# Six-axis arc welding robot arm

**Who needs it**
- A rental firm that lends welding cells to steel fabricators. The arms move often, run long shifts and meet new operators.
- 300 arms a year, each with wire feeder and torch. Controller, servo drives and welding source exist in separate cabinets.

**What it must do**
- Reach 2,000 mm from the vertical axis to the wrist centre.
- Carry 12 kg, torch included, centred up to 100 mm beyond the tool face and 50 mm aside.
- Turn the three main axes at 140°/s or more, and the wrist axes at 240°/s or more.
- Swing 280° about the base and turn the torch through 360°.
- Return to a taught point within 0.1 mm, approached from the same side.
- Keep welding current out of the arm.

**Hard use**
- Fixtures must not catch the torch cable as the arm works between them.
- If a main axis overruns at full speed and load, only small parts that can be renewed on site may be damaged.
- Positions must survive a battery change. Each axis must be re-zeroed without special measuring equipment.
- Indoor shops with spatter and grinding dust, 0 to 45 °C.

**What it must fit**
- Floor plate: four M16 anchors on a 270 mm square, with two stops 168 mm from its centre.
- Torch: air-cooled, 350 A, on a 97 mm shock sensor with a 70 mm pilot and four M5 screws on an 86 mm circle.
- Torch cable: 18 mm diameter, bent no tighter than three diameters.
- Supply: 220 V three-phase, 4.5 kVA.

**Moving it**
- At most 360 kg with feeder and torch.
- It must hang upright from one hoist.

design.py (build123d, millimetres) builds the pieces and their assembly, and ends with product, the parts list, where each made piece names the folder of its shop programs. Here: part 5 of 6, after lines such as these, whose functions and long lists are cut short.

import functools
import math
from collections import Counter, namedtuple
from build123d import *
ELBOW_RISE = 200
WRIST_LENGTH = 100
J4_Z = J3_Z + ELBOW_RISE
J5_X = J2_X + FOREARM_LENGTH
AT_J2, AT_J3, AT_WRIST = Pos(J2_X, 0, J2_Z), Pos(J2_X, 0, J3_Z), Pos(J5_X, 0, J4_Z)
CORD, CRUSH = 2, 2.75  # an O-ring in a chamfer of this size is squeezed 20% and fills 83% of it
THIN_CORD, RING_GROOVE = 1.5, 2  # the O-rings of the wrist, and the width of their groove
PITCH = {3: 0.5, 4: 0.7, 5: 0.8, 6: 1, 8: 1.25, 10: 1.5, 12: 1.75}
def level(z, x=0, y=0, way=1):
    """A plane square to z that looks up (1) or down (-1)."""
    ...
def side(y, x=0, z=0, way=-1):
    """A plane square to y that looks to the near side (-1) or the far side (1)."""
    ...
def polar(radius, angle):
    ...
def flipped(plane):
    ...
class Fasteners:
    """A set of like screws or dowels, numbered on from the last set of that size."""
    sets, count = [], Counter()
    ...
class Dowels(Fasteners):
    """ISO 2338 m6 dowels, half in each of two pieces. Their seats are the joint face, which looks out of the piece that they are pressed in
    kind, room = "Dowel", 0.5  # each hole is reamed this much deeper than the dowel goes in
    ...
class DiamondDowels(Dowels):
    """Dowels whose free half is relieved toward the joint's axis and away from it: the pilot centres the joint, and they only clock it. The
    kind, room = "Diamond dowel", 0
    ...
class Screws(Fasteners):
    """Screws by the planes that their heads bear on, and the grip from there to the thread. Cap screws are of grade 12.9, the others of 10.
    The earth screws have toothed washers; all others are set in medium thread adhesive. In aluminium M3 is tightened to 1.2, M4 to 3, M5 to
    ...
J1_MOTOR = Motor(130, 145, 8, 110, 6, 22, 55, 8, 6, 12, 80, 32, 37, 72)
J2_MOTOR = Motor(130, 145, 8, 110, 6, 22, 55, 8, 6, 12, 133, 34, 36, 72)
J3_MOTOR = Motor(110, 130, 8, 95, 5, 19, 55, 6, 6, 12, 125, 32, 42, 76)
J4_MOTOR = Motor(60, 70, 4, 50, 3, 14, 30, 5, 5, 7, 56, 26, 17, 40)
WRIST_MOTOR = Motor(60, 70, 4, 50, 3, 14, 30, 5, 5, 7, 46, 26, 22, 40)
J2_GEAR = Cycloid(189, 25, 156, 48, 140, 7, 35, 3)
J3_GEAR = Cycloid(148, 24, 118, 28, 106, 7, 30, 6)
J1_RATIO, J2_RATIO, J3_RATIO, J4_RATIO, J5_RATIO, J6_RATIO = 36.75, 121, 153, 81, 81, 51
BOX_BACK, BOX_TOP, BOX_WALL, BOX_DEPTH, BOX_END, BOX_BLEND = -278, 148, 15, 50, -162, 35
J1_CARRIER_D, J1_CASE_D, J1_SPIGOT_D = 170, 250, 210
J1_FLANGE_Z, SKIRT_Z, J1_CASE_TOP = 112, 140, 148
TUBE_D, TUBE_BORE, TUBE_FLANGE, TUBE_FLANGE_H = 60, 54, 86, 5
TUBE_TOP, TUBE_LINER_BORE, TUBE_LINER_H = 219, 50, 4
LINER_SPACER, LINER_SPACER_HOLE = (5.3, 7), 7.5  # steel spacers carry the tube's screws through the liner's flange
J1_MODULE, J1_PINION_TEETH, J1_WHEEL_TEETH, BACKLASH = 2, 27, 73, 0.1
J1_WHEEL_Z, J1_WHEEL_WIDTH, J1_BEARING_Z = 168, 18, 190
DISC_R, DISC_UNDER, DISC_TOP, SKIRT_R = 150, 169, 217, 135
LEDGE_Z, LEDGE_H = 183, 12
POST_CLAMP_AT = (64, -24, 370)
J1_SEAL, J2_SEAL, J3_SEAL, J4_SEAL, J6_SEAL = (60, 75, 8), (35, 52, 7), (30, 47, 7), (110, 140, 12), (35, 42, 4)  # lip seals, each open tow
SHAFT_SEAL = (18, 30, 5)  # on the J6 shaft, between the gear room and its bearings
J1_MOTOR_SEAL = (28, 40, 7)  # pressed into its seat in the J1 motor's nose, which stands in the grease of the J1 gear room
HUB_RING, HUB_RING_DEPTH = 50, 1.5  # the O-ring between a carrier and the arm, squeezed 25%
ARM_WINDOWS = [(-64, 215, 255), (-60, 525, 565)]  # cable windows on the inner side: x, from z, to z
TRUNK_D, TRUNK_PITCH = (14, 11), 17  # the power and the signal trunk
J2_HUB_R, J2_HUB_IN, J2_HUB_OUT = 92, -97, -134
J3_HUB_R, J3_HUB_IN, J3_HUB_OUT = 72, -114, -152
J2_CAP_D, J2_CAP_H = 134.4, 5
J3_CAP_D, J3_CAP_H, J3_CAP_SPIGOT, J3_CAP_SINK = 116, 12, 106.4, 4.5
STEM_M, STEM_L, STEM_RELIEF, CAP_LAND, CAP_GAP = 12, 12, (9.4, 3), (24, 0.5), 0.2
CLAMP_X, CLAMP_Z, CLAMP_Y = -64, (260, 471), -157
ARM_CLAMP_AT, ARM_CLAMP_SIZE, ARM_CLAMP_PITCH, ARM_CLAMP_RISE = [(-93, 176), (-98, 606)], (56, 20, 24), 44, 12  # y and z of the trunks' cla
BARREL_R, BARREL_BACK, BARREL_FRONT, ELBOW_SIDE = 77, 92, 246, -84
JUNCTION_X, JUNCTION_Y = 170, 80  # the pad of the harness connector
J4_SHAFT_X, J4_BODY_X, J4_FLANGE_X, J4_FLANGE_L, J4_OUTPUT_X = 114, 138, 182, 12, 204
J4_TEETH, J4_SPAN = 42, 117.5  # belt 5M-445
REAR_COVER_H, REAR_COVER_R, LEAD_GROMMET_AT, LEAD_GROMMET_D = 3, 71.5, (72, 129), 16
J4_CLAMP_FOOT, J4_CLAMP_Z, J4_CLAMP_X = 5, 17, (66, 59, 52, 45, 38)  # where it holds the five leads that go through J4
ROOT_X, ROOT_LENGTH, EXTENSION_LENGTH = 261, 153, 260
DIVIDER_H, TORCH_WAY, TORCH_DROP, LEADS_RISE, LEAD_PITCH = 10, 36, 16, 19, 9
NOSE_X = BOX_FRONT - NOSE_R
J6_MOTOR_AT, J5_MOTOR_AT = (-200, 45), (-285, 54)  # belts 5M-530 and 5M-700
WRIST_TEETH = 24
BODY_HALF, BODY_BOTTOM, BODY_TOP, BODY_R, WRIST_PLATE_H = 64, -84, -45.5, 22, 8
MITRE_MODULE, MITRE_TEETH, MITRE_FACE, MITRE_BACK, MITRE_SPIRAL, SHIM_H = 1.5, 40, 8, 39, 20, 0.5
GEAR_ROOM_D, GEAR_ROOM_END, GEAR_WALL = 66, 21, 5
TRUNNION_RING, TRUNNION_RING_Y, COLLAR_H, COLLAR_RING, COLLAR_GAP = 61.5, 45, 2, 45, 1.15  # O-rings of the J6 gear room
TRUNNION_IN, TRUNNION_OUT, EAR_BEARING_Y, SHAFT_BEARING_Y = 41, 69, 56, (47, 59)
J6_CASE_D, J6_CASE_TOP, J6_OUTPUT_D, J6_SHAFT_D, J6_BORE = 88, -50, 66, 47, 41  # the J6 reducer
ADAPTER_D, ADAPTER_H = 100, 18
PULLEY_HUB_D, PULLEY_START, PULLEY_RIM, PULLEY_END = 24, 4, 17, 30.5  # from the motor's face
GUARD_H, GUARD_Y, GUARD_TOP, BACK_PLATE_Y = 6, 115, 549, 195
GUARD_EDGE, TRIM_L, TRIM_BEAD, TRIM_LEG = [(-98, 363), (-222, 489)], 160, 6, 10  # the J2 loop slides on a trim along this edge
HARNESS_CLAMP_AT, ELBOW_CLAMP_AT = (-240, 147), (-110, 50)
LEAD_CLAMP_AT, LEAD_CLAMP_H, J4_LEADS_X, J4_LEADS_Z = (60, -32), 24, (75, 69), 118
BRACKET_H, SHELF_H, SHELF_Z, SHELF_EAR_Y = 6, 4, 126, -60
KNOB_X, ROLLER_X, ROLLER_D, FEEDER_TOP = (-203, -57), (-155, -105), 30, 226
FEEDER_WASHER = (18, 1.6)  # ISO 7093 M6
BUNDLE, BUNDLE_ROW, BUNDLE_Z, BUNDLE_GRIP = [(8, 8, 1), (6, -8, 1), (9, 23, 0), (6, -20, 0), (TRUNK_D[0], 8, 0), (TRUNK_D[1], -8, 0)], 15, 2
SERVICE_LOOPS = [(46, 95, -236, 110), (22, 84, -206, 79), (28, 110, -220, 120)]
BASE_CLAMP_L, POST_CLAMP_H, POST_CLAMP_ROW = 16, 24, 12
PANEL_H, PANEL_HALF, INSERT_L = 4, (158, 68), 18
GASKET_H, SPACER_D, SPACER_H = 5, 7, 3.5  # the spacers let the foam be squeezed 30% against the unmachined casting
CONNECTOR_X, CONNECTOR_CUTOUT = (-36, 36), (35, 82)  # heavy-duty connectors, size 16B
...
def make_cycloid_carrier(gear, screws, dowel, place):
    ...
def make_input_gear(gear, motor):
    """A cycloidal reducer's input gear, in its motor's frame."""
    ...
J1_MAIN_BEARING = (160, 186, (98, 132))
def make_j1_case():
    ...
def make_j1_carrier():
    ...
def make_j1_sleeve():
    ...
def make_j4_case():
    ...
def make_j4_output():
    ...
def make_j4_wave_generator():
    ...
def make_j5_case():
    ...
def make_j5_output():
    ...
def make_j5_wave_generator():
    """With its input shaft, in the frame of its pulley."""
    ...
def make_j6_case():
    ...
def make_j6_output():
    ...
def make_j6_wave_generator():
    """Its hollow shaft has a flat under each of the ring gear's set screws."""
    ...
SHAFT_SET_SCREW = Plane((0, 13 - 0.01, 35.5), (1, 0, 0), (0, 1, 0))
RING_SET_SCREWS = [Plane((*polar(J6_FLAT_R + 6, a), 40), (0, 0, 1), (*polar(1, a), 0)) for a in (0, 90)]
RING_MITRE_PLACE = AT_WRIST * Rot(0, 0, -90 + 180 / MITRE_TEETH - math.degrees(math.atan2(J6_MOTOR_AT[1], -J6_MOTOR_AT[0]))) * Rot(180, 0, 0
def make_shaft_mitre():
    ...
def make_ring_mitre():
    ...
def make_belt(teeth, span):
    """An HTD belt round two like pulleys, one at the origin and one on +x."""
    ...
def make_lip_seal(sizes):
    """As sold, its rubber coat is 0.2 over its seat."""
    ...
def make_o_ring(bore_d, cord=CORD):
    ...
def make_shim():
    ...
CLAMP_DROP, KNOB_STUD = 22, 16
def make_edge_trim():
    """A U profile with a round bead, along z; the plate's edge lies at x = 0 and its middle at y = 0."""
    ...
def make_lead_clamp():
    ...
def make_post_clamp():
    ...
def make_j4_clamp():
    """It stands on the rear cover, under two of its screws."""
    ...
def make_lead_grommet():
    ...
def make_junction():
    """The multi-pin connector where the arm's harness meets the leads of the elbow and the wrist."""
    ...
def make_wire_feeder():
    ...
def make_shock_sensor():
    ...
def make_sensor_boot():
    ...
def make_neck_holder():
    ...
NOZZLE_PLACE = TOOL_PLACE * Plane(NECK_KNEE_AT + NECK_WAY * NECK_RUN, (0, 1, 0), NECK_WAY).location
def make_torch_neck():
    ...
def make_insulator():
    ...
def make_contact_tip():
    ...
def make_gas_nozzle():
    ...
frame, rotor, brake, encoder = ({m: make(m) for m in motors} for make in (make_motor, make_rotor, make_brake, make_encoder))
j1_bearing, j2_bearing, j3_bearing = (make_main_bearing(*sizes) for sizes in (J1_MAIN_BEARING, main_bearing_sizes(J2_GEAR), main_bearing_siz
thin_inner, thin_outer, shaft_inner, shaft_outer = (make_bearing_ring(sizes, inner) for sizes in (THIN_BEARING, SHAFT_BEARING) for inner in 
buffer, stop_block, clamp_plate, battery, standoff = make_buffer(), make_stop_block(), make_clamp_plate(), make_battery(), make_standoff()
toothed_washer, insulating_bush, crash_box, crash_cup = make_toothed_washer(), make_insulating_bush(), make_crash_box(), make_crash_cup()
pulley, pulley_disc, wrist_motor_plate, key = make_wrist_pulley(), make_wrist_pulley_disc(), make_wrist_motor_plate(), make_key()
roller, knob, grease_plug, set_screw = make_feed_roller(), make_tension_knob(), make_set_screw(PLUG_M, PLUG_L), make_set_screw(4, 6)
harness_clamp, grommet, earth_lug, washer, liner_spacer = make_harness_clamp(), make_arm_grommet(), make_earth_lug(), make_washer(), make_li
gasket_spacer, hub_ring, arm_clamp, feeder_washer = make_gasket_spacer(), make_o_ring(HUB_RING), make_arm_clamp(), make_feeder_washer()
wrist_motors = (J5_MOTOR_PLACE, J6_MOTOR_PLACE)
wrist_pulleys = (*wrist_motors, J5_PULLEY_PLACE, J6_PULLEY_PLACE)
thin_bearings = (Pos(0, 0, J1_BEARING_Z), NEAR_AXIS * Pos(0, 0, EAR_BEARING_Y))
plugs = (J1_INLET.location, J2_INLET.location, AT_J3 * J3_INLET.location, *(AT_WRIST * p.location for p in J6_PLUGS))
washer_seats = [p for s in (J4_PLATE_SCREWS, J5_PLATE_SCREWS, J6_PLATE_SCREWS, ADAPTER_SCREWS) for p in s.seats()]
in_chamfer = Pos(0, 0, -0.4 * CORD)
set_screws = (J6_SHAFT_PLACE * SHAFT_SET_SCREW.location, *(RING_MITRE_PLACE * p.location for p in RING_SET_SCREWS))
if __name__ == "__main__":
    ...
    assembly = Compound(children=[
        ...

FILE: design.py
        *[place * Pos(0, 0, 1) * toothed_washer for place in EARTH_PLACES],  # Toothed washer
        *[p.location * crash_box for p in J1_STOPS],  # Crash box
        *[AT_J2 * p.location * stop_block for p in J2_STOPS],  # Stop block
        *[AT_J2 * p.location * crash_cup for p in J3_CUPS],  # Crash cup
        *[AT_J3 * p.location * buffer for p in J3_STOPS],  # Buffer
        Pos() * make_j1_carrier(),  # J1 carrier-1
        Pos() * make_j1_case(),  # J1 reducer case-1
        *[Pos(0, 0, z) * j1_bearing for z in J1_MAIN_BEARING[2]],  # J1 main bearing
        Pos() * make_j1_sleeve(),  # J1 input sleeve-1
        WHEEL_PLACE * make_centre_gear(),  # Centre gear-1
        *[place * thin_inner for place in thin_bearings],  # 6816 inner ring
        *[place * thin_outer for place in thin_bearings],  # 6816 outer ring
        Pos() * make_turret(),  # Turret-1
        level(DISC_TOP, way=-1).location * make_lip_seal(J1_SEAL),  # J1 seal-1
        Pos(POST_CLAMP_AT) * make_post_clamp(),  # Post clamp-1
        level(SKIRT_Z, way=-1).location * in_chamfer * make_o_ring(J1_SPIGOT_D),  # J1 case O-ring-1
        J1_MOTOR_PLACE * Rot(180, 0, 0) * in_chamfer * make_o_ring(J1_MOTOR.pilot),  # J1 motor O-ring-1
        J1_MOTOR_PLACE * frame[J1_MOTOR],  # J1 motor-1
        J1_MOTOR_PLACE * rotor[J1_MOTOR],  # J1 rotor-1
        J1_MOTOR_PLACE * brake[J1_MOTOR],  # J1 brake-1
        J1_MOTOR_PLACE * encoder[J1_MOTOR],  # J1 encoder-1
        J1_MOTOR_PLACE * Pos(0, 0, J1_MOTOR.pilot_h - J1_MOTOR_SEAL[2]) * make_lip_seal(J1_MOTOR_SEAL),  # J1 motor seal-1
        J1_MOTOR_PLACE * make_pinion(),  # Pinion-1
        J1_MOTOR_PLACE * Pos(0, 0, PINION_END) * make_pinion_washer(),  # Pinion washer-1
        Pos(0, 0, LEDGE_Z) * make_cable_tray(),  # Cable tray-1
        side(GUARD_Y).location * make_harness_guard(),  # Harness guard-1
        side(BACK_PLATE_Y).location * make_back_plate(),  # Back plate-1
        TRIM_PLACE * make_edge_trim(),  # Edge trim-1
        *[place * harness_clamp for place in CLAMP_PLACES],  # Harness clamp
        J2_GEAR_PLACE * make_cycloid_case(J2_GEAR, J2_CASE_SCREWS, J2_GEAR_PLACE),  # J2 reducer case-1
        J2_GEAR_PLACE * make_cycloid_carrier(J2_GEAR, J2_HUB_SCREWS, J2_DOWEL, J2_GEAR_PLACE),  # J2 carrier-1
        *[J2_GEAR_PLACE * Pos(0, 0, z) * j2_bearing for z in main_bearing_sizes(J2_GEAR)[2]],  # J2 main bearing
        J2_GEAR_PLACE * Pos(0, 0, -J2_GEAR.spigot_l - J2_GEAR.gap - J2_SEAL[2]) * make_lip_seal(J2_SEAL),  # J2 seal-1
        J2_GEAR_PLACE * in_chamfer * make_o_ring(J2_GEAR.spigot),  # J2 case O-ring-1
        J2_MOTOR_PLACE * make_input_gear(J2_GEAR, J2_MOTOR),  # J2 input gear-1
        J2_MOTOR_PLACE * frame[J2_MOTOR],  # J2 motor-1
        J2_MOTOR_PLACE * rotor[J2_MOTOR],  # J2 rotor-1
        J2_MOTOR_PLACE * brake[J2_MOTOR],  # J2 brake-1
        J2_MOTOR_PLACE * encoder[J2_MOTOR],  # J2 encoder-1
        AT_J2 * make_lower_arm(),  # Lower arm-1
        AT_J2 * side(J2_HUB_OUT).location * make_j2_hub_cap(),  # J2 hub cap-1
        AT_J3 * side(J3_HUB_OUT).location * make_j3_hub_cap(),  # J3 hub cap-1
        *[place * Pos(0, 0, gear.flange_l + gear.proud + HUB_RING_DEPTH / 2) * hub_ring for place, gear in ((J2_GEAR_PLACE, J2_GEAR), (J3_GEAR_PLACE, J3_GEAR))],  # Hub O-ring
        *[place * grommet for place in GROMMET_PLACES],  # Arm grommet
        *[AT_J2 * p.location * arm_clamp for p in ARM_CLAMPS],  # Arm clamp
        *[AT_J2 * side(CLAMP_Y, CLAMP_X, z).location * clamp_plate for z in CLAMP_Z],  # Clamp plate
        J3_GEAR_PLACE * make_cycloid_case(J3_GEAR, J3_CASE_SCREWS, J3_GEAR_PLACE),  # J3 reducer case-1
        J3_GEAR_PLACE * make_cycloid_carrier(J3_GEAR, J3_HUB_SCREWS, J3_DOWEL, J3_GEAR_PLACE),  # J3 carrier-1
        *[J3_GEAR_PLACE * Pos(0, 0, z) * j3_bearing for z in main_bearing_sizes(J3_GEAR)[2]],  # J3 main bearing
        J3_GEAR_PLACE * Pos(0, 0, -J3_GEAR.spigot_l - J3_GEAR.gap - J3_SEAL[2]) * make_lip_seal(J3_SEAL),  # J3 seal-1
        J3_GEAR_PLACE * in_chamfer * make_o_ring(J3_GEAR.spigot),  # J3 case O-ring-1
        J3_MOTOR_PLACE * make_input_gear(J3_GEAR, J3_MOTOR),  # J3 input gear-1
        J3_MOTOR_PLACE * frame[J3_MOTOR],  # J3 motor-1
        J3_MOTOR_PLACE * rotor[J3_MOTOR],  # J3 rotor-1
        J3_MOTOR_PLACE * brake[J3_MOTOR],  # J3 brake-1
        J3_MOTOR_PLACE * encoder[J3_MOTOR],  # J3 encoder-1
        AT_J3 * make_elbow_housing(),  # Elbow housing-1
        AT_J3 * make_elbow_cover(),  # Elbow cover-1
        J4_AXIS * Pos(0, 0, BARREL_BACK - REAR_COVER_H) * make_rear_cover(),  # Rear cover-1
        AT_J3 * side(FLAP_Y, *LEAD_GROMMET_AT, 1).location * make_lead_grommet(),  # Lead grommet-1
        JUNCTION_PLACE * make_junction(),  # Harness junction-1
        LEAD_CLAMP_PLACE * make_lead_clamp(),  # Lead clamp-1
        J4_AXIS * make_j4_clamp(),  # J4 clamp-1
        *[place * grease_plug for place in plugs],  # Grease plug
        J4_MOTOR_PLACE * make_j4_motor_plate(),  # J4 motor plate-1
        J4_MOTOR_PLACE * frame[J4_MOTOR],  # J4 motor-1
        J4_MOTOR_PLACE * rotor[J4_MOTOR],  # J4 rotor-1
        J4_MOTOR_PLACE * brake[J4_MOTOR],  # J4 brake-1
        J4_MOTOR_PLACE * encoder[J4_MOTOR],  # J4 encoder-1
        J4_MOTOR_PLACE * make_j4_motor_pulley(),  # J4 motor pulley-1
        J4_MOTOR_PLACE * Pos(0, 0, PULLEY_END) * make_j4_pulley_disc(),  # J4 pulley disc-1
        J4_MOTOR_PLACE * Rot(0, 0, -90) * make_belt(J4_TEETH, J4_SPAN),  # J4 belt-1
        J4_PULLEY_PLACE * make_j4_hollow_pulley(),  # J4 hollow pulley-1
        J4_AXIS * make_j4_case(),  # J4 reducer case-1
        J4_AXIS * make_j4_output(),  # J4 reducer output-1
        J4_AXIS * make_j4_wave_generator(),  # J4 wave generator-1
        J4_AXIS * level(BARREL_FRONT - 1, way=-1).location * make_lip_seal(J4_SEAL),  # J4 seal-1
        J4_AXIS * make_j4_output_flange(),  # J4 output flange-1
        J4_AXIS * make_guide_tube(),  # Guide tube-1
        DIVIDER_PLACE * make_cable_divider(),  # Cable divider-1
        ROOT_PLACE * make_root_tube(),  # Root tube-1
        EXTENSION_PLACE * make_extension(),  # Extension-1
        AT_WRIST * make_wrist_housing(),  # Wrist housing-1
        AT_WRIST * make_throat_liner(),  # Throat liner-1
        AT_WRIST * make_near_wrist_cover(),  # Near wrist cover-1
        AT_WRIST * make_far_wrist_cover(),  # Far wrist cover-1
        *[place * wrist_motor_plate for place in wrist_motors],  # Wrist motor plate
        *[place * frame[WRIST_MOTOR] for place in wrist_motors],  # Wrist motor
        *[place * rotor[WRIST_MOTOR] for place in wrist_motors],  # Wrist rotor
        *[place * brake[WRIST_MOTOR] for place in wrist_motors],  # Wrist brake
        *[place * encoder[WRIST_MOTOR] for place in wrist_motors],  # Wrist encoder
        *[place * pulley for place in wrist_pulleys],  # Wrist pulley
        *[place * Pos(0, 0, PULLEY_END) * pulley_disc for place in wrist_pulleys],  # Wrist pulley disc
        J5_PULLEY_PLACE * make_belt(WRIST_TEETH, math.hypot(*J5_MOTOR_AT)),  # J5 belt-1
        J6_PULLEY_PLACE * make_belt(WRIST_TEETH, math.hypot(*J6_MOTOR_AT)),  # J6 belt-1
        FAR_AXIS * make_j5_case(),  # J5 reducer case-1
        FAR_AXIS * make_j5_output(),  # J5 reducer output-1
        J5_PULLEY_PLACE * make_j5_wave_generator(),  # J5 wave generator-1
        AT_WRIST * make_wrist_body(),  # Wrist body-1
        NEAR_AXIS * make_trunnion(),  # Trunnion-1
        NEAR_AXIS * Pos(0, 0, TRUNNION_RING_Y) * make_o_ring(TRUNNION_RING, THIN_CORD),  # Trunnion O-ring-1
        AT_WRIST * level(J6_SEAL[2] - GEAR_ROOM_END, way=-1).location * make_lip_seal(J6_SEAL),  # J6 seal-1
        AT_WRIST * level(BODY_BOTTOM, way=-1).location * in_chamfer * make_o_ring(J6_CASE_D),  # J6 case O-ring-1
        *[NEAR_AXIS * Pos(0, 0, y) * shaft_inner for y in SHAFT_BEARING_Y],  # 6902 inner ring
        *[NEAR_AXIS * Pos(0, 0, y) * shaft_outer for y in SHAFT_BEARING_Y],  # 6902 outer ring
        J6_SHAFT_PLACE * make_j6_shaft(),  # J6 shaft-1
        NEAR_AXIS * Pos(0, 0, SHOULDER_Y[0]) * make_shaft_spacer(),  # Shaft spacer-1
        NEAR_AXIS * level(SHAFT_SEAL_END, way=-1).location * make_lip_seal(SHAFT_SEAL),  # J6 shaft seal-1
        *[J6_SHAFT_PLACE * key_plane(z).offset(-KEY_SINK).location * key for z in SHAFT_KEY_AT],  # Key
        J6_SHAFT_PLACE * make_shaft_mitre(),  # Shaft mitre gear-1
        J6_SHAFT_PLACE * Pos(0, 0, MITRE_BACK) * make_shim(),  # Shim-1
        RING_MITRE_PLACE * make_ring_mitre(),  # Ring mitre gear-1
        *[place * set_screw for place in set_screws],  # Set screw
        AT_WRIST * make_j6_case(),  # J6 reducer case-1
        AT_WRIST * make_j6_output(),  # J6 reducer output-1
        AT_WRIST * make_j6_wave_generator(),  # J6 wave generator-1
        WRIST_PLATE_PLACE * make_wrist_plate(),  # Wrist plate-1
        TOOL_PLACE * make_tool_flange(),  # Tool flange-1
        TOOL_PLACE * make_wrist_sleeve(),  # Wrist sleeve-1

        TOOL_PLACE * Pos(0, 0, SLEEVE_TOP) * make_sleeve_mouth(),  # Sleeve mouth-1
        TOOL_PLACE * Pos(0, 0, FLANGE_TOP + COLLAR_H + COLLAR_GAP / 2) * make_o_ring(COLLAR_RING, THIN_CORD),  # Collar O-ring-1
        TOOL_PLACE * make_torch_adapter(),  # Torch adapter-1
        TOOL_PLACE * make_shock_sensor(),  # Shock sensor-1
        TOOL_PLACE * make_sensor_boot(),  # Sensor boot-1
        TOOL_PLACE * make_neck_holder(),  # Neck holder-1
        TOOL_PLACE * make_torch_neck(),  # Torch neck-1
        NOZZLE_PLACE * make_insulator(),  # Insulator-1
        NOZZLE_PLACE * make_contact_tip(),  # Contact tip-1
        NOZZLE_PLACE * make_gas_nozzle(),  # Gas nozzle-1
        BRACKET_PLACE * make_feeder_bracket(),  # Feeder bracket-1
        SHELF_PLACE * make_feeder_shelf(),  # Feeder shelf-1
        SHELF_PLACE * Pos(0, 0, SHELF_H) * make_feeder_insulation(),  # Feeder insulation-1
        *[flipped(p).offset(FEEDER_WASHER[1]).location * insulating_bush for p in FEEDER_SCREWS.seats()],  # Insulating bush
        *[flipped(p).location * feeder_washer for p in FEEDER_SCREWS.seats()],  # Feeder washer
        AT_J3 * make_wire_feeder(),  # Wire feeder-1
        *[AT_J3 * side(0, x, ELBOW_RISE + way * ROLLER_D / 2, 1).location * roller for x in ROLLER_X for way in (-1, 1)],  # Feed roller
        *[AT_J3 * Pos(x, 0, FEEDER_TOP) * knob for x in KNOB_X],  # Tension knob
        *[place * screw for place, screw in Screws.of("Screw M3x8")],  # Screw M3x8
        *[place * screw for place, screw in Screws.of("Screw M3x14")],  # Screw M3x14
        *[place * screw for place, screw in Screws.of("Screw M3x25")],  # Screw M3x25
        *[place * screw for place, screw in Screws.of("Screw M4x8")],  # Screw M4x8
        *[place * screw for place, screw in Screws.of("Screw M4x12")],  # Screw M4x12
        *[place * screw for place, screw in Screws.of("Screw M4x16")],  # Screw M4x16
        *[place * screw for place, screw in Screws.of("Screw M4x25")],  # Screw M4x25
        *[place * screw for place, screw in Screws.of("Screw M4x30")],  # Screw M4x30
        *[place * screw for place, screw in Screws.of("Screw M4x40")],  # Screw M4x40
        *[place * screw for place, screw in Screws.of("Screw M4x60")],  # Screw M4x60
        *[place * screw for place, screw in Screws.of("Screw M5x12")],  # Screw M5x12
        *[place * screw for place, screw in Screws.of("Screw M5x16")],  # Screw M5x16
        *[place * screw for place, screw in Screws.of("Screw M5x20")],  # Screw M5x20
        *[place * screw for place, screw in Screws.of("Screw M6x16")],  # Screw M6x16
        *[place * screw for place, screw in Screws.of("Screw M6x20")],  # Screw M6x20
        *[place * screw for place, screw in Screws.of("Screw M6x25")],  # Screw M6x25
        *[place * screw for place, screw in Screws.of("Screw M6x30")],  # Screw M6x30
        *[place * screw for place, screw in Screws.of("Screw M6x35")],  # Screw M6x35
        *[place * screw for place, screw in Screws.of("Screw M6x45")],  # Screw M6x45
        *[place * screw for place, screw in Screws.of("Screw M8x20")],  # Screw M8x20
        *[place * screw for place, screw in Screws.of("Screw M8x25")],  # Screw M8x25
        *[place * screw for place, screw in Screws.of("Screw M8x30")],  # Screw M8x30
        *[place * screw for place, screw in Screws.of("Screw M10x35")],  # Screw M10x35
        *[place * screw for place, screw in Screws.of("Screw M10x45")],  # Screw M10x45
        *[place * screw for place, screw in Screws.of("Screw M12x30")],  # Screw M12x30
        *[place * screw for place, screw in Screws.of("Button screw M4x6")],  # Button screw M4x6
        *[place * screw for place, screw in Screws.of("Button screw M4x8")],  # Button screw M4x8
        *[place * screw for place, screw in Screws.of("Button screw M4x10")],  # Button screw M4x10
        *[place * screw for place, screw in Screws.of("Button screw M5x10")],  # Button screw M5x10
        *[place * screw for place, screw in Screws.of("Button screw M5x12")],  # Button screw M5x12
        *[place * screw for place, screw in Screws.of("Button screw M6x10")],  # Button screw M6x10
        *[place * screw for place, screw in Screws.of("Button screw M6x12")],  # Button screw M6x12
        *[place * screw for place, screw in Screws.of("Button screw M6x16")],  # Button screw M6x16
        *[place * screw for place, screw in Screws.of("Button screw M6x20")],  # Button screw M6x20
        *[place * screw for place, screw in Screws.of("Flange screw M8x25")],  # Flange screw M8x25
        *[place * screw for place, screw in Screws.of("Flange screw M8x30")],  # Flange screw M8x30
        *[place * dowel for place, dowel in Dowels.of("Dowel 4x10")],  # Dowel 4x10
        *[place * dowel for place, dowel in Dowels.of("Diamond dowel 4x11")],  # Diamond dowel 4x11
        *[place * dowel for place, dowel in Dowels.of("Diamond dowel 6x13")],  # Diamond dowel 6x13
        *[place * dowel for place, dowel in Dowels.of("Diamond dowel 8x21")],  # Diamond dowel 8x21
    ])

    def copies(*items):
        """Copy names from piece names (the first copy), from (piece, numbers ...) and from sets of screws or dowels."""
        names = []
        for item in items:
            names += item.names if isinstance(item, Fasteners) else [f"{item}-1"] if isinstance(item, str) else [f"{item[0]}-{k}" for k in item[1:]]
        return names

    # ------------------------------------------------------------ pieces
    WHITE, DARK, MOTOR_GREY = "#dedede paint", "#555555 paint", "#8e8e8e paint"
    IRON, DUCTILE, A356, ALLOY, MILD, SHEET = "cast iron", "ductile iron", "aluminium A356", "aluminium 6061-T6", "mild steel S235", "steel DC01"
    GEAR_STEEL, C45, S355, ACETAL, LAMINATE = "case-hardening steel 16MnCr5", "steel C45", "structural steel S355", "acetal (POM)", "phenolic laminate"
    made = {
        "Base": (IRON, WHITE), "Turret": (DUCTILE, WHITE), "Lower arm": (DUCTILE, WHITE), "Elbow housing": (DUCTILE, WHITE), "Elbow cover": (A356, WHITE),
        "Root tube": (A356, WHITE), "Extension": (A356, WHITE), "Wrist housing": (A356, WHITE), "Near wrist cover": (A356, WHITE), "Far wrist cover": (A356, WHITE),
        "Wrist body": (A356, WHITE), "J2 hub cap": (ALLOY, WHITE), "J3 hub cap": (ALLOY, WHITE), "Clamp plate": (MILD, WHITE), "Rear cover": (SHEET, WHITE),
        "Connector plate": (MILD, WHITE), "J4 output flange": (C45, WHITE), "Wrist plate": (ALLOY, WHITE), "Torch adapter": (LAMINATE, "#e6e6e6 paint"),
        "Cable tray": (S355, DARK), "Harness guard": (S355, DARK), "Back plate": (S355, DARK), "Feeder bracket": (S355, DARK), "Feeder shelf": (S355, DARK),
        "Cable tube": (MILD, "blackened steel"), "Centre gear": (GEAR_STEEL, "steel"), "Pinion": (GEAR_STEEL, "steel"), "Pinion washer": (C45, "blackened steel"),
        "J4 motor plate": (MILD, "zinc steel"), "Wrist motor plate": (MILD, "zinc steel"), "J4 motor pulley": (ALLOY, "aluminium"), "J4 hollow pulley": (ALLOY, "aluminium"),
        "Wrist pulley": (ALLOY, "aluminium"), "J4 pulley disc": (C45, "zinc steel"), "Wrist pulley disc": (C45, "zinc steel"), "Trunnion": (C45, "blackened steel"),
        "J6 shaft": (C45, "steel"), "Shaft spacer": (C45, "blackened steel"), "Tool flange": (C45, "blackened steel"), "Guide tube": (ACETAL, "black plastic"), "Cable divider": ("rubber NBR", "black rubber"),
        "Wrist sleeve": (C45, "blackened steel"), "Sleeve mouth": (ACETAL, "black plastic"), "Tube liner": (ACETAL, "black plastic"), "Feeder insulation": (LAMINATE, "black plastic"),
        "Stop block": ("aluminium 1050-H14", "aluminium"), "Throat liner": ("PA12", "#3a3a3a plastic"), "Battery clip": ("PA12", "#3a3a3a plastic"), "Gasket": ("foam", "black rubber"),
        "Arm grommet": ("rubber NBR", "black rubber"), "Battery board": ("FR4", "green plastic"), "Battery hatch": (MILD, WHITE), "Hatch gasket": ("foam", "black rubber"),
        "Crash box": (MILD, "blackened steel"), "Crash cup": (MILD, WHITE), "Buffer": (C45, "blackened steel"), "Insulating bush": (LAMINATE, "black plastic")}
    pieces = {name: {"folder": name.lower().replace(" ", "_"), "material": material, "finish": finish} for name, (material, finish) in made.items()}

    def stem_thread(male, plane, start, end):
        return {"male": male, "d": STEM_M, "pitch": PITCH[STEM_M], "from": tuple(plane.offset(-start).origin), "to": tuple(plane.offset(-end).origin)}

    pieces["Lower arm"]["threads"] = [stem_thread(False, outlet, 0, STEM_L + 3) for outlet in (J2_OUTLET, J3_OUTLET)]
    for name, depth in (("J2 hub cap", J2_CAP_H), ("J3 hub cap", J3_CAP_SINK)):
        pieces[name]["threads"] = [stem_thread(True, level(-depth), STEM_RELIEF[1], STEM_L)]

    def buy(sold_as, *parts):
        """One bought unit; each part is (piece, grams, material, finish, tapped holes)."""
        for name, grams, material, finish, *threads in parts:
            pieces[name] = {"bought": sold_as, "grams": grams, "material": material, "finish": finish, **({"threads": threads[0]} if threads else {})}

    def buy_motor(name, motor, rating, grams, finish=MOTOR_GREY):
        buy(f"AC servo motor {rating}, {motor.flange} flange, with 24 V brake and 17-bit absolute encoder", (f"{name} motor", round(0.56 * grams), "steel", finish),
            (f"{name} rotor", round(0.23 * grams), "steel", "steel", [end_thread(motor)]), (f"{name} brake", round(0.17 * grams), "steel", finish), (f"{name} encoder", round(0.04 * grams), "aluminium", finish))

    BLACK, STEEL = ("steel", "blackened steel"), ("steel", "steel")
    buy_motor("J1", J1_MOTOR, "220 V 1.5 kW 7.16 Nm, to 3000 rpm, oil-sealed shaft", 8100, DARK)
    buy("radial lip seal {} x {} x {}, NBR, ordered with the J1 motor".format(*J1_MOTOR_SEAL), ("J1 motor seal", 8, "rubber NBR", "black rubber"))
    buy_motor("J2", J2_MOTOR, "220 V 3 kW 14.3 Nm, to 4000 rpm", 14500)
    buy_motor("J3", J3_MOTOR, "220 V 1.2 kW 3.82 Nm, to 5000 rpm", 6400)
    buy_motor("J4", J4_MOTOR, "220 V 400 W 1.28 Nm, to 5000 rpm", 1600)
    buy_motor("Wrist", WRIST_MOTOR, "220 V 200 W 0.64 Nm, to 5000 rpm", 1300)
    buy("hollow cycloidal reducer, 250 flange, 36.75:1", ("J1 reducer case", 7400, *BLACK), ("J1 carrier", 8100, *STEEL, J1_CARRIER_SCREWS.threads(Pos())), ("J1 main bearing", 550, *STEEL),
        ("J1 input sleeve", 1200, *STEEL, J1_WHEEL_SCREWS.threads(Pos())))
    buy(f"cycloidal reducer, 189 flange, 80 long, {J2_RATIO}:1", ("J2 reducer case", 3600, *BLACK), ("J2 carrier", 8000, *STEEL, J2_HUB_SCREWS.threads(J2_GEAR_PLACE)), ("J2 main bearing", 235, *STEEL), ("J2 input gear", 250, *STEEL))
    buy(f"cycloidal reducer, 148 flange, 59 long, {J3_RATIO}:1", ("J3 reducer case", 1880, *BLACK), ("J3 carrier", 3160, *STEEL, J3_HUB_SCREWS.threads(J3_GEAR_PLACE)), ("J3 main bearing", 175, *STEEL), ("J3 input gear", 180, *STEEL))
    buy("hollow strain wave reducer with crossed roller bearing, 136 flange, 81:1", ("J4 reducer case", 1900, *BLACK), ("J4 reducer output", 900, *STEEL, J4_OUTPUT_SCREWS.threads(J4_AXIS)),
        ("J4 wave generator", 900, *STEEL, J4_PULLEY_SCREWS.threads(J4_AXIS)))
    buy("flat strain wave reducer, size 25, with crossed roller bearing, 100 flange, 81:1, 44 Nm, 96 Nm peak", ("J5 reducer case", 210, *BLACK), ("J5 reducer output", 570, *STEEL),
        ("J5 wave generator", 240, *STEEL, [end_thread(WRIST_MOTOR)]))
    buy("hollow strain wave reducer with crossed roller bearing, 88 case, 51:1", ("J6 reducer case", 730, *BLACK, J6_CASE_SCREWS.threads(AT_WRIST)), ("J6 reducer output", 245, *STEEL, FLANGE_SCREWS.threads(AT_WRIST)),
        ("J6 wave generator", 240, *STEEL))
    set_screw_hole = lambda plane: {"male": False, "d": 4, "pitch": PITCH[4], "from": tuple(plane.offset(1).origin), "to": tuple(plane.offset(-6).origin)}
    buy("spiral mitre gear, right hand, module 1.5, 40 teeth, hardened and ground, bore 14 with keyway", ("Shaft mitre gear", 140, *BLACK, [set_screw_hole(SHAFT_SET_SCREW)]))
    buy("spiral mitre gear, left hand, module 1.5, 40 teeth, hardened and ground, bore 47", ("Ring mitre gear", 165, *BLACK, [set_screw_hole(p) for p in RING_SET_SCREWS]))
    buy("ball bearing 6816-2RS, 80 x 100 x 10", ("6816 inner ring", 60, *STEEL), ("6816 outer ring", 90, *STEEL))
    buy("ball bearing 6902-2RS, 15 x 28 x 7", ("6902 inner ring", 5, *STEEL), ("6902 outer ring", 11, *STEEL))
    for name, sizes, grams in (("J1", J1_SEAL, 22), ("J2", J2_SEAL, 13), ("J3", J3_SEAL, 11), ("J4", J4_SEAL, 50), ("J6", J6_SEAL, 2), ("J6 shaft", SHAFT_SEAL, 4)):
        buy("radial lip seal {} x {} x {}, NBR".format(*sizes), (f"{name} seal", grams, "rubber NBR", "black rubber"))
    for name, length, grams in (("J4", 445, 16), ("J5", 700, 25), ("J6", 530, 19)):
        buy(f"toothed belt HTD {length}-5M-9", (f"{name} belt", grams, "rubber CR", "black rubber"))
    buy("parallel key DIN 6885 A 5 x 5 x 10", ("Key", 2, *STEEL))
    buy("shim ring DIN 988 14 x 20, chosen from 0.3 to 0.7 to set the backlash", ("Shim", 0.6, *STEEL))
    buy("serrated lock washer DIN 6798 A 4.3", ("Toothed washer", 0.2, "steel", "zinc steel"))
    buy("large washer ISO 7093 M6, 6.4 x 18 x 1.6", ("Feeder washer", 2.8, "steel", "zinc steel"))
    buy("heavy-duty bulkhead connector 16B with coded modular insert, 400 V: 8 x 40 A, 8 x 16 A, 12 x 10 A and earth", ("Connector", 290, "aluminium", MOTOR_GREY))
    buy("heavy-duty bulkhead connector 16B with coded insert of 72 poles, 250 V 10 A", ("Signal connector", 260, "aluminium", MOTOR_GREY))
    buy("lithium cell ER18505 3.6 V with leads and plug", ("Backup cell", 30, "steel", "#4a3d8f plastic"))
    buy("ring terminal M4 for 2.5 mm2", ("Earth lug", 1, "copper", "tin"))
    buy("push-in rubber grommet 11 x 16 x 3", ("Lead grommet", 1, "rubber NBR", "black rubber"))
    buy("brass spacer 5.3 x 7 x 3.5", ("Gasket spacer", 0.5, "brass", "brass"))
    buy("steel spacer sleeve {} x {} x {}".format(*LINER_SPACER, TUBE_LINER_H), ("Liner spacer", 0.5, "steel", "zinc steel"))
    buy("split cable clamp block for two of 5 mm", ("Lead clamp", 7, "PA6", "black plastic"))
    buy("split cable clamp block for 14 and 11 mm", ("Harness clamp", 22, "PA6", "black plastic", [{"male": False, "d": 6, "pitch": 1, "from": (0, 0, 0), "to": (0, 0, -HARNESS_CLAMP_SCREWS.thread)}]))
    buy("split cable clamp block for 14, 11, 9, 8, 6, 6 and 4 mm, for a wall's opening", ("Base clamp", 52, "PA6", "black plastic"))
    buy("split cable clamp block for 14, 11, 9, 8, 6 and 6 mm, for a wall", ("Post clamp", 58, "PA6", "black plastic"))
    buy("split cable clamp block for 14 and 11 mm, with flared mouths, for a wall", ("Arm clamp", 22, "PA6", "#e6e6e6 plastic"))
    buy(f"push-on edge trim with a bead of 12 and a steel clip inside, for plate of 6, {TRIM_L} long", ("Edge trim", 22, "rubber EPDM", "#3a3a3a rubber"))
    buy("split cable clamp block for five of 4 to 5 mm, on a foot", ("J4 clamp", 18, "PA6", "black plastic"))
    buy("multi-pin junction box with keyed plugs, 250 V 16 A", ("Harness junction", 240, "aluminium", DARK))
    studs = [{"male": True, "d": 6, "pitch": 1, "from": (x, 0, FEEDER_TOP), "to": (x, 0, FEEDER_TOP + KNOB_STUD)} for x in KNOB_X]
    buy("four-roller wire feeder, 24 V 80 W, wire 0.8 to 1.6", ("Wire feeder", 4400, "steel", DARK, FEEDER_SCREWS.threads(AT_J3) + ROLLER_SCREWS.threads(AT_J3) + studs))
    buy("V-groove feed roller 30 x 8 x 13 for 1.2 wire", ("Feed roller", 65, *BLACK))
    buy("feeder tension knob M6 with its spring", ("Tension knob", 45, "aluminium", MOTOR_GREY, [{"male": False, "d": 6, "pitch": 1, "from": (0, 0, 0), "to": (0, 0, KNOB_STUD + 4)}]))
    buy("air-cooled robot MIG torch 350 A with shock sensor", ("Shock sensor", 900, "aluminium", "aluminium"), ("Sensor boot", 350, "aluminium", "#555555 plastic"), ("Neck holder", 200, "aluminium", "aluminium"),
        ("Torch neck", 380, "copper", "chrome"), ("Insulator", 18, "bakelite", "#b8b8b8 plastic"), ("Contact tip", 44, "copper", "copper"), ("Gas nozzle", 87, "copper", "chrome"))
    for name, bore_d, cord in (("Tube", TUBE_D, CORD), ("J1 case", J1_SPIGOT_D, CORD), ("J1 motor", J1_MOTOR.pilot, CORD), ("J2 case", J2_GEAR.spigot, CORD), ("J3 case", J3_GEAR.spigot, CORD),
                               ("Hub", HUB_RING, CORD), ("Drain", DRAIN_D, CORD), ("J6 case", J6_CASE_D, CORD),
                               ("Trunnion", TRUNNION_RING, THIN_CORD), ("Collar", COLLAR_RING, THIN_CORD)):
        pieces[f"{name} O-ring"] = {"bought": f"ORING {bore_d}x{cord}"}
    pieces.update({"Washer": {"bought": "ISO7089 M4"}, "Standoff": {"bought": "STANDOFF M3x12"}, "Grease plug": {"bought": "ISO4026 M8x8"}, "Set screw": {"bought": "ISO4026 M4x6"},
                   "Drain plug": {"bought": "ISO4026 M12x12"}})
    for s in Fasteners.sets:
        if isinstance(s, DiamondDowels):
            buy(f"straight diamond locating pin {s.d} x {s.length}, hardened, shank p6", (s.name, round(s.shape().volume * 0.00785, 1), *STEEL))
        elif isinstance(s, Dowels):
            pieces[s.name] = {"bought": f"ISO2338 {s.d}x{s.length}"}
        elif s.kind == "Flange screw":
            thread = {"male": True, "d": s.m, "pitch": PITCH[s.m], "from": (0, 0, 0), "to": (0, 0, -s.length)}
            buy(f"flanged button head screw ISO 7380-2 M{s.m}x{s.length}", (s.name, round(s.shape().volume * 0.00785), *BLACK, [thread]))
        else:
            pieces[s.name] = {"bought": f"{'ISO4762' if s.kind == 'Screw' else 'ISO7380'} M{s.m}x{s.length}"}

    def motor(name, k=1):
        return [(f"{name} {part}", k) for part in ("motor", "brake", "encoder")]

    TORCH = ("Shock sensor", "Sensor boot", "Neck holder", "Torch neck", "Insulator", "Contact tip", "Gas nozzle")
    bodies = {
        "base": copies("Base"),
        "turret": copies("Turret", "J1 reducer case", ("J1 main bearing", 1, 2), "6816 outer ring", "J1 seal", *motor("J1"), "J1 motor seal", *motor("J2"), "J2 reducer case", ("J2 main bearing", 1, 2), "J2 seal", "Cable tray",
                         "Harness guard", "Edge trim", "Back plate", "Harness clamp", "Post clamp", ("Grease plug", 1, 2), "J1 case O-ring", "J1 motor O-ring", "J2 case O-ring",
                         J1_CASE_SCREWS, J1_MOTOR_SCREWS, J2_CASE_SCREWS, J2_MOTOR_SCREWS, TRAY_SCREWS, GUARD_SCREWS, HARNESS_CLAMP_SCREWS, POST_CLAMP_SCREWS),
        "lower arm": copies("Lower arm", "J2 carrier", "J3 carrier", "J2 hub cap", "J3 hub cap", ("Clamp plate", 1, 2), ("Stop block", 1, 2), ("Crash cup", 1, 2), ("Arm clamp", 1, 2), ("Hub O-ring", 1, 2),
                            ("Arm grommet", 1, 2), ("Earth lug", 3), ("Toothed washer", 3), ARM_CLAMP_SCREWS, ARM_EARTH_SCREW, J2_HUB_SCREWS, J3_HUB_SCREWS, J2_STOP_SCREWS, CLAMP_SCREWS,
                            J2_DOWEL, J3_DOWEL),
        "elbow": copies("Elbow housing", "Elbow cover", "Rear cover", "J3 reducer case", ("J3 main bearing", 1, 2), "J3 seal", *motor("J3"), *motor("J4"), "J4 motor plate", "J4 belt", "J4 reducer case", "J4 seal",
                        "Harness junction", ("Grease plug", 3), ("Buffer", 1, 2), "Feeder bracket", "Feeder shelf", "Wire feeder", ("Feed roller", 1, 2, 3, 4), ("Tension knob", 1, 2), ("Harness clamp", 2),
                        "J3 case O-ring", "Lead clamp", "Lead grommet", ("Washer", 1, 2, 3), LEAD_CLAMP_SCREWS, ROLLER_SCREWS, ELBOW_CLAMP_SCREWS, J3_CASE_SCREWS, J3_MOTOR_SCREWS, J3_STOP_SCREWS, J4_CASE_SCREWS, J4_MOTOR_SCREWS,
                        J4_PLATE_SCREWS, COVER_SCREWS, REAR_COVER_SCREWS, BRACKET_SCREWS, SHELF_SCREWS, FEEDER_SCREWS, JUNCTION_SCREWS, "J4 clamp", J4_CLAMP_SCREWS, "Feeder insulation", ("Insulating bush", 1, 2, 3, 4),
                        ("Feeder washer", 1, 2, 3, 4)),
        "forearm": copies("J4 output flange", "J4 reducer output", "Guide tube", "Cable divider", "Root tube", "Extension", "Wrist housing", "Throat liner", "Near wrist cover", "Far wrist cover", ("Wrist motor plate", 1, 2),
                          *motor("Wrist"), *motor("Wrist", 2), "J5 belt", "J6 belt", "J5 reducer case", ("6816 outer ring", 2), ("Washer", *range(4, 10)), J4_OUTPUT_SCREWS, GUIDE_TUBE_SCREWS, ROOT_SCREWS, MID_SCREWS, FRONT_SCREWS,
                          J5_MOTOR_SCREWS, J6_MOTOR_SCREWS, J5_PLATE_SCREWS, J6_PLATE_SCREWS, NEAR_COVER_SCREWS, FAR_COVER_SCREWS, J5_CASE_SCREWS, LINER_SCREWS,
                          J4_DOWEL, ROOT_DOWEL, MID_DOWEL, FRONT_DOWEL),
        "wrist": copies("Wrist body", "J5 reducer output", "Trunnion", ("6816 inner ring", 2), ("6902 outer ring", 1, 2), "J6 reducer case", "Wrist plate", J5_OUTPUT_SCREWS, TRUNNION_SCREWS, WRIST_PLATE_SCREWS, J6_CASE_SCREWS,
                        J5_DOWELS, "J6 seal", "J6 shaft seal", "J6 case O-ring", "Trunnion O-ring", ("Grease plug", 4, 5)),
        "flange": copies("Tool flange", "J6 reducer output", "Wrist sleeve", "Sleeve mouth", "Collar O-ring", "Torch adapter", *TORCH, ("Washer", *range(10, 16)), FLANGE_SCREWS, ADAPTER_SCREWS, SENSOR_SCREWS,
                         J6_DOWEL, TOOL_DOWEL, SENSOR_DOWEL),
        "J1 input": copies("J1 input sleeve", "Centre gear", "6816 inner ring", J1_WHEEL_SCREWS),
        "J1 rotor": copies("J1 rotor", "Pinion", "Pinion washer", J1_PINION_SCREWS),
        "J2 rotor": copies("J2 rotor", "J2 input gear", J2_INPUT_SCREWS),
        "J3 rotor": copies("J3 rotor", "J3 input gear", J3_INPUT_SCREWS),
        "J4 input": copies("J4 wave generator", "J4 hollow pulley", J4_PULLEY_SCREWS),
        "J4 rotor": copies("J4 rotor", "J4 motor pulley", "J4 pulley disc", J4_END_SCREW),
        "J5 input": copies("J5 wave generator", ("Wrist pulley", 3), ("Wrist pulley disc", 3), J5_INPUT_SCREW),
        "J5 rotor": copies("Wrist rotor", "Wrist pulley", "Wrist pulley disc", J5_END_SCREW),
        "J6 input": copies("J6 wave generator", "Ring mitre gear", ("Set screw", 2, 3)),
        "J6 shaft": copies("J6 shaft", "Shaft mitre gear", "Shim", "Set screw", ("Key", 1, 2), ("6902 inner ring", 1, 2), "Shaft spacer", ("Wrist pulley", 4), ("Wrist pulley disc", 4), J6_SHAFT_SCREW),
        "J6 rotor": copies(("Wrist rotor", 2), ("Wrist pulley", 2), ("Wrist pulley disc", 2), J6_END_SCREW)}

    # ------------------------------------------------------------ axes and drives
    def hinge(name, on, moves, place, axis, limits=None):
        return {"name": name, "type": "hinge", "on": on, "moves": moves, "at": tuple(place.position), "axis": axis, **({"range": limits} if limits else {})}

    def couple(follows, drive, *between, **how):
        return {"follows": follows, "drive": drive, "between": copies(*between), **how}

    def drive(joint, name, rated, peak, speed, k=1, **more):
        return {"joint": joint, "by": copies((f"{name} motor", k), (f"{name} rotor", k)), "rated": rated, "peak": peak, "speed": speed, "brake": True, **more}

    X, Y, Z = (1, 0, 0), (0, 1, 0), (0, 0, 1)
    NEAR, DOWN, BACK = (0, -1, 0), (0, 0, -1), (-1, 0, 0)
    joints = [hinge("J1", "base", "turret", Pos(0, 0, SKIRT_Z), Z, [-160, 160]), hinge("J2", "turret", "lower arm", J2_GEAR_PLACE, Y, [-55, 170]),
              hinge("J3", "lower arm", "elbow", J3_GEAR_PLACE, NEAR, [-75, 145]), hinge("J4", "elbow", "forearm", J4_AXIS * Pos(0, 0, J4_FLANGE_X), X, [-190, 190]),
              hinge("J5", "forearm", "wrist", AT_WRIST, NEAR, [-40, 220]), hinge("J6", "wrist", "flange", TOOL_PLACE, DOWN, [-220, 220]),
              *(hinge(name, on, name, place, axis) for name, on, place, axis in (
                  ("J1 input", "turret", Pos(0, 0, J1_BEARING_Z), Z), ("J1 rotor", "turret", J1_MOTOR_PLACE, Z), ("J2 rotor", "turret", J2_MOTOR_PLACE, Y), ("J3 rotor", "elbow", J3_MOTOR_PLACE, NEAR),
                  ("J4 input", "elbow", J4_PULLEY_PLACE, X), ("J4 rotor", "elbow", J4_MOTOR_PLACE, X), ("J5 input", "forearm", J5_PULLEY_PLACE, NEAR), ("J5 rotor", "forearm", J5_MOTOR_PLACE, NEAR),
                  ("J6 input", "wrist", AT_WRIST * Pos(0, 0, J6_CASE_TOP), DOWN), ("J6 shaft", "wrist", J6_PULLEY_PLACE, NEAR), ("J6 rotor", "forearm", J6_MOTOR_PLACE, NEAR)))]
    # The J6 shaft turns in the wrist, so J5 adds its own angle to the J6 motor's, which the controller takes out; the couples leave that out
    couples = [couple("J1 input", "J1", "J1 input sleeve", "J1 carrier", ratio=-J1_RATIO, unit=True), couple("J1 rotor", "J1 input", "Pinion", "Centre gear", ratio=-J1_WHEEL_TEETH / J1_PINION_TEETH),
               couple("J2 rotor", "J2", "J2 input gear", "J2 carrier", ratio=J2_RATIO, unit=True), couple("J3 rotor", "J3", "J3 input gear", "J3 carrier", ratio=-J3_RATIO, unit=True),
               couple("J4 input", "J4", "J4 wave generator", "J4 reducer output", ratio=J4_RATIO, unit=True), couple("J4 rotor", "J4 input", "J4 motor pulley", "J4 hollow pulley", belt="J4 belt-1"),
               couple("J5 input", "J5", "J5 wave generator", "J5 reducer output", ratio=J5_RATIO, unit=True), couple("J5 rotor", "J5 input", "Wrist pulley", ("Wrist pulley", 3), belt="J5 belt-1"),
               couple("J6 input", "J6", "J6 wave generator", "J6 reducer output", ratio=J6_RATIO, unit=True), couple("J6 shaft", "J6 input", "Shaft mitre gear", "Ring mitre gear", ratio=-1),
               couple("J6 rotor", "J6 shaft", ("Wrist pulley", 2), ("Wrist pulley", 4), belt="J6 belt-1")]
    # J1 to J3: motor x ratio x 0.8, which the reducers bear when holding or at welding speed; the peaks are those of the reducers.
    # The servo drives hold J1 and J3 to these speeds, which their crash boxes and cups can stop on paper; the crash tests must confirm it.
    drives = [drive("J1", "J1", 565, 1700, 150), drive("J2", "J2", 1380, 2500, 179), drive("J3", "J3", 465, 800, 145), drive("J4", "J4", 77.5, 230, 315),
              drive("J5", "Wrist", 38.8, 96, 276), drive("J6", "Wrist", 24.4, 72, 540, 2, **{"with": "J5"})]

    # ------------------------------------------------------------ electrics, all cables
    # The cabinet holds the six servo drives, the brake outputs, the contactors and the stop button, which cuts the drives and lets the brakes fall in.
    # Rails: 220 V three-phase from each servo drive to its motor; 24 V 4 A from the cabinet to the brakes; 5 V 1.5 A from the drives to the encoders;
    #   3.6 V 0.2 mA from two cells, through the battery board, to the encoders' turn counters; 24 V 5 A from the welding source to the feeder.
    # Connector-1 (power) and Signal connector-1 meet the cabinet's two cables; their inserts differ and are coded, so neither plug enters the other's socket.
    #   Poles of 40 A: J1 and J2 motors, the brakes' common return.  16 A: J3 and J4 motors, feeder.  10 A: J5 and J6 motors, the six brakes.
    # Connector-1's earth goes to screws of their own on the plate, the base and, from the power trunk, the lower arm; each lug lies under a toothed washer on bare metal
    #   (machined on the castings), which is masked for painting. The motors' earth cores bond turret, elbow and forearm. The drives trip on overcurrent; each cell has a fuse and a diode on the board.
    #   J1 motor (6 A, 18 A peak) and brake: drive 1, lead of 8 (4 x 1.5 + 2 x 0.5 mm2);  J1 encoder: drive 1, lead of 6.
    #   J2 motor (17 A, 34 A peak) and brake: drive 2, lead of 9 (4 x 2.5 + 2 x 0.5 mm2);  J2 encoder: drive 2, lead of 6.
    #   J3 motor (5 A, 15 A peak) and brake: drive 3, power trunk of 14, then a lead of 8;  J3 encoder: signal trunk of 11, then a lead of 6.
    #   J4 motor (2.8 A, 8.4 A peak), J5 and J6 motors (1.6 A, 4.8 A peak) and their brakes: drives 4 to 6, power trunk, then leads of 5 (4 x 0.5 + 2 x 0.25 mm2);
    #   their encoders: signal trunk, then leads of 5.
    #   Feeder motor (3.3 A): power trunk, lead of 6.  Shock sensor (24 V, opens in a collision): the cabinet's safety input, signal trunk, lead of 4.
    # The torch cable of 18 carries wire, gas and 350 A from the feeder to the torch. The welding source's own hose to the feeder is left out with the source.
    #   The feeder's plate and bushes and the torch adapter insulate this circuit from the arm.
    # The cables through J1 and J4 are robot cable for a twist of 360 degrees a metre.
    def cable(d, *legs, finish="black rubber"):
        """A cable through the corners that each leg (body, corners ...) gives, bent at a little over three diameters."""
        stops = [(body, Vector(corner)) for body, *corners in legs for corner in corners]
        through = [(*stops[0], stops[1][1] - stops[0][1])]
        for (_, before), (body, at), (_, after) in zip(stops, stops[1:], stops[2:]):
            into, out = (at - before).normalized(), (after - at).normalized()
            reach = 3.1 * d * math.tan(math.radians(into.get_angle(out) / 2))
            through += [(body, at - into * reach, into), (body, at + out * reach, out)] if reach > 0.5 else [(body, at, out)]
        through.append((*stops[-1], stops[-1][1] - stops[-2][1]))
        return {"d": d, "finish": finish, "through": [[body, [round(v, 1) for v in at], [round(v, 3) for v in way.normalized()]] for body, at, way in through]}

    def at(place, *points):
        return [(place * Pos(point)).position for point in points]

    def plug(motor, place, way, run):
        """The last corner before a motor's plug, and the plug."""
        mouth, _ = plug_at(motor, way)
        return at(place, mouth + (run, 0, 0), mouth)

    INSERT_X = BOX_BACK - SPACER_H + INSERT_L

    def up_the_tube(k, x, v, top):
        """From a connector in a service loop to the base clamp, under the deck, up the J1 tube and through the post clamp. It lies free between the clamps, so J1 twists 520 mm of it."""
        (d, lane, row), (y, z, loop_x, loop_y) = BUNDLE[k], SERVICE_LOOPS[k // 2]
        y, loop_y = (math.copysign(u, lane) for u in (y, loop_y))
        low, held = BUNDLE_Z + row * BUNDLE_ROW, (POST_CLAMP_AT[0] - POST_CLAMP_ROW - row * BUNDLE_ROW, POST_CLAMP_AT[1] + lane)
        return (("base", (INSERT_X, y, z), (loop_x, y, z), (loop_x, loop_y, z), (loop_x, loop_y, low), (loop_x, lane, low), (BOX_END + 20, lane, low), (x, v, low), (x, v, 75)),
                ("turret", (x, v, TUBE_TOP + 20), (*held, POST_CLAMP_AT[2] - 26), (*held, top)))

    def trunk(k, lane, *start):
        """Through the guard's clamp, in a hanging loop to the arm's lower clamp, up inside the arm to its upper clamp, and in a second loop to the elbow's."""
        y, z = HARNESS_CLAMP_AT[1] + lane, GUARD_TOP - GUARD_H - CLAMP_DROP
        clamp_y, clamp_z, lower, upper = ELBOW_CLAMP_AT[1] + lane, SHELF_Z - SHELF_H - CLAMP_DROP, *(window[0] + lane for window in ARM_WINDOWS)
        lower_y, upper_y = (pad + ARM_CLAMP_RISE for pad, _ in ARM_CLAMP_AT)
        return cable(BUNDLE[k][0], *up_the_tube(k, *start),
                     ("turret", (-130 + lane, y, z), (-300, y, z), (-295, y, 370), (-215, y, 235), (-130, y, 290), (-130, y, 424 + lane), (-45 + lane, 40, 430 + lane), (-20 + lane, -25, 470 - lane)),
                     ("lower arm", *at(AT_J2, (lower, -25, 93 - lane / 2), (lower, lower_y, 140), (lower, lower_y, 221), (lower, -125, 248), (upper, -126, 531), (upper, upper_y, 559), (upper, upper_y, 673 + 0.75 * lane))),
                     ("elbow", *at(AT_J3, (-170, -60, -112 + lane), (-215 + lane, clamp_y, -175 + lane), (-215 + lane, clamp_y, clamp_z), (20, clamp_y, clamp_z), (90, 100 + lane, 124),
                                   (JUNCTION_X + lane, 100 + lane, 124), (JUNCTION_X + lane, 100 + lane, 174))))

    JUNCTION_BACK = JUNCTION_X - 35

    def into_j4(k):
        """From the junction through the J4 clamp, and in a bow into the guide tube, where the five leads lie round the torch cable's top."""
        x, y, z, (u, v) = J4_CLAMP_X[k], JUNCTION_Y + 5 + 6 * k, ELBOW_RISE + J4_CLAMP_Z, polar(15, 45 + 22.5 * k)
        return "elbow", *at(AT_J3, (JUNCTION_BACK, y, z), (x, y, z), (x, 50, z), (x, u, ELBOW_RISE + v), (GUIDE_TUBE_BACK - 2, u, ELBOW_RISE + v))

    def wrist_lead(k, *corners):
        """It lies free from the J4 clamp to the divider, so J4 twists 640 mm of it."""
        return cable(5, into_j4(k), ("forearm", *at(DIVIDER_PLACE, (DIVIDER_LANES[k - 1], LEADS_RISE, -5)), *corners))

    def in_wrist(k, x):
        return at(AT_WRIST, (x, DIVIDER_LANES[k - 1], LEADS_RISE))

    def to_torch(d, y, *legs):
        """It goes on through the divider and out of the throat, in a bow that J5 bends, and down the wrist sleeve."""
        run = cable(d, *legs, ("forearm", *at(DIVIDER_PLACE, (y, -TORCH_DROP, -14)), *at(AT_WRIST, (-200, y, -TORCH_DROP))))
        bow = [["forearm", [J5_X + x, y, J4_Z + z], [u, 0, w]] for x, z, u, w in ((NOSE_X, -TORCH_DROP, 1, 0), (-137, 13.5, 0.5, 0.866), (-59, 58, 1, 0))]
        return {**run, "through": run["through"] + bow + [["wrist", [J5_X, y, J4_Z], DOWN], ["flange", [J5_X, y, J4_Z - WRIST_LENGTH - ADAPTER_H + 1.5], DOWN]]}

    def earth_wire(k, body, *corners):
        return cable(4, (body, *corners, *at(EARTH_PLACES[k - 1], (0, 18, 2.2))), finish="#9ab52a rubber")

    j1_plug, j2_plug = (functools.partial(plug, *m) for m in ((J1_MOTOR, J1_MOTOR_PLACE), (J2_MOTOR, J2_MOTOR_PLACE)))
    cables = [
        cable(8, *up_the_tube(0, -11, 7, 410), ("turret", j1_plug(1, 26)[0] + (0, 0, 70), *j1_plug(1, 26))),
        cable(6, *up_the_tube(1, -13, -8, 424), ("turret", j1_plug(-1, 20)[0] + (0, 0, 84), *j1_plug(-1, 20))),
        cable(9, *up_the_tube(2, -4, 19, 447), ("turret", *j2_plug(1, 60))),
        cable(6, *up_the_tube(3, -2, -18, 398), ("turret", (67, -32, 430), (64, 40, 473), *j2_plug(-1, 42))),
        trunk(4, -TRUNK_PITCH / 2, 6, 7, 462), trunk(5, TRUNK_PITCH / 2, 6, -7, 484),
        *(cable(d, ("elbow", *at(AT_J3, (JUNCTION_BACK, 106, z), (85, 106, z)), *plug(J3_MOTOR, J3_MOTOR_PLACE, way, z - 54))) for d, way, z in ((8, 1, 182), (6, -1, 192))),
        *(cable(5, ("elbow", *at(AT_J3, (JUNCTION_BACK, 88, z), (x, 88, z), (x, 20, J4_LEADS_Z), (x, -45, J4_LEADS_Z), (x, -70, LEAD_GROMMET_AT[1]),
                                       (x, -J4_SPAN - 7.2 * way, LEAD_GROMMET_AT[1]), (125, -J4_SPAN - 7.2 * way, 145)), *plug(J4_MOTOR, J4_MOTOR_PLACE, way, 26)))
          for way, x, z in zip((-1, 1), J4_LEADS_X, (180, 187))),
        wrist_lead(1, *in_wrist(1, -247), *plug(WRIST_MOTOR, J6_MOTOR_PLACE, 1, 32)), wrist_lead(2, *in_wrist(2, -244), *plug(WRIST_MOTOR, J6_MOTOR_PLACE, -1, 32)),
        wrist_lead(3, *in_wrist(3, -334), *plug(WRIST_MOTOR, J5_MOTOR_PLACE, -1, 20)), wrist_lead(4, *in_wrist(4, -350), *plug(WRIST_MOTOR, J5_MOTOR_PLACE, 1, 36)),
        # The torch cable's wave in the forearm and its bow in the fork hold the 40 mm that J5 draws at the ends of its range.
        to_torch(18, 0, ("elbow", *at(AT_J3, (-8, 0, ELBOW_RISE), (GUIDE_TUBE_BACK - 2, 0, ELBOW_RISE))), ("forearm", *at(J4_AXIS, (0, 0, ROOT_X - 20), (30, -8, 335), (-30, -10, 555)))),
        to_torch(4, 11.5, into_j4(0), ("forearm", *at(J4_AXIS, (18, 10, 480)))),
        cable(6, ("elbow", *at(AT_J3, (JUNCTION_BACK, 98, 202), (20, 98, 202), (-20, 40, 134), (-223, 40, 134), (-223, -40, 134), (-223, -40, 154)))),
        earth_wire(1, "base", *at(PANEL_PLACE, (CONNECTOR_X[0], -32, -INSERT_L), (CONNECTOR_X[0], -32, -40), (0, -42, -40), (0, -42, -2.2))),
        earth_wire(2, "base", (INSERT_X, 26, 68), (-250, 26, 68), (-250, 0, 68), (-250, 0, 118), (-196, 0, 118), *((x, 0, BUNDLE_Z + BUNDLE_ROW) for x in (-196, -91)), *at(EARTH_PLACES[1], (0, 23, 2.2))),
        # The arm's earth leaves the power trunk between the arm's two clamps, where nothing moves.
        earth_wire(3, "lower arm", *at(AT_J2, (-72.5, -74, 194), (-72.5, -68, 212), (-68, -78, 250), (-62, -88, 280))),
        *(cable(1.6, ("base", *at(HATCH_PLACE, (-x, BATTERY_Y - BATTERY_L / 2, -5), (-x, -10, -5), (-x, -10, -26)), *at(BOARD_PLACE, (x, BOARD_PLUG_Y, 17), (x, BOARD_PLUG_Y, BOARD_H))), finish="red rubber")
          for x in BOARD_PLUG_X),
        # The board's lead lies in a loop, so that the hatch comes out 150 with cells and board, and each cell is changed while the other holds.
        cable(3, ("base", *at(BOARD_PLACE, (*BOARD_OUT_AT, BOARD_H), (*BOARD_OUT_AT, 26.5)), *at(PANEL_PLACE, (-126, 40, -28), (-80, 40, -28), (-80, -22, -28), (CONNECTOR_X[1], -22, -28), (CONNECTOR_X[1], -22, -INSERT_L))))]

    # ------------------------------------------------------------ order of assembly
    # The cables are drawn in before the covers, clamps and grommets go on. J1 is built upside down: the turret hangs in a stand, and the base is lowered
    # onto the carrier's pilot and dowel and screwed from above. The steps show neither
    def put(way, travel, *items):
        return {"put": copies(*items), "from": tuple(round(v, 6) for v in way), "travel": travel}

    def first(*items):
        return {"put": copies(*items)}

    def screw_in(*sets):
        return [put(Plane(s.places[0]).z_dir, s.length + 2, s) for s in sets]

    def press_in(dowels, travel=12):
        return put(Plane(dowels.places[0]).z_dir, travel, dowels)

    def screw_in_sideways(screws):
        """Each comes in from the side, between a tube's two flanges."""
        return [{"put": [name], "path": [tuple(p.z_dir * (screws.length + 2)), tuple(Vector(0, p.origin.Y, p.origin.Z - J4_Z))]} for name, p in zip(screws.names, screws.seats())]

    def group(name, way, travel, *steps):
        return [{"group": name, "steps": list(steps)}, {"put": [f"@{name}"], "from": tuple(round(v, 6) for v in way), "travel": travel}]

    def servo(name, k=1):
        return (*motor(name, k), (f"{name} rotor", k))

    def bearing(size, k=1):
        return (f"{size} inner ring", k), (f"{size} outer ring", k)

    def cycloid(name):
        return f"{name} reducer case", f"{name} carrier", (f"{name} main bearing", 1, 2)

    def strain_wave(name):
        return f"{name} reducer case", f"{name} reducer output", f"{name} wave generator"

    def wrist_drive(k, way, motor_screws, plate_screws):
        washers = ("Washer", *range(3 * k + 1, 3 * k + 4))
        return [*group(f"wrist motor {k}", way, 130, first(*servo("Wrist", k)), put(way, 30, ("Wrist motor plate", k)), *screw_in(motor_screws), put(way, 30, ("Wrist pulley", k))),
                put(way, 5, washers), *screw_in(plate_screws)]

    def ways(place):
        return Plane(place).z_dir

    def plug_ways(*numbers):
        return [put(ways(plugs[k - 1]), 12, ("Grease plug", k)) for k in numbers]

    def earth(k, screw):
        way = ways(EARTH_PLACES[k - 1])
        return [put(way, 10, ("Earth lug", k)), put(way, 5, ("Toothed washer", k)), *screw_in(screw)]

    order = [
        first("Base"), put(Z, 25, ("Crash box", 1, 2)), put(Z, 30, J1_STOP_SCREWS), put(Z, 5, "Tube O-ring", "Drain O-ring"), press_in(J1_DOWEL), put(Y, 15, "Drain plug"),
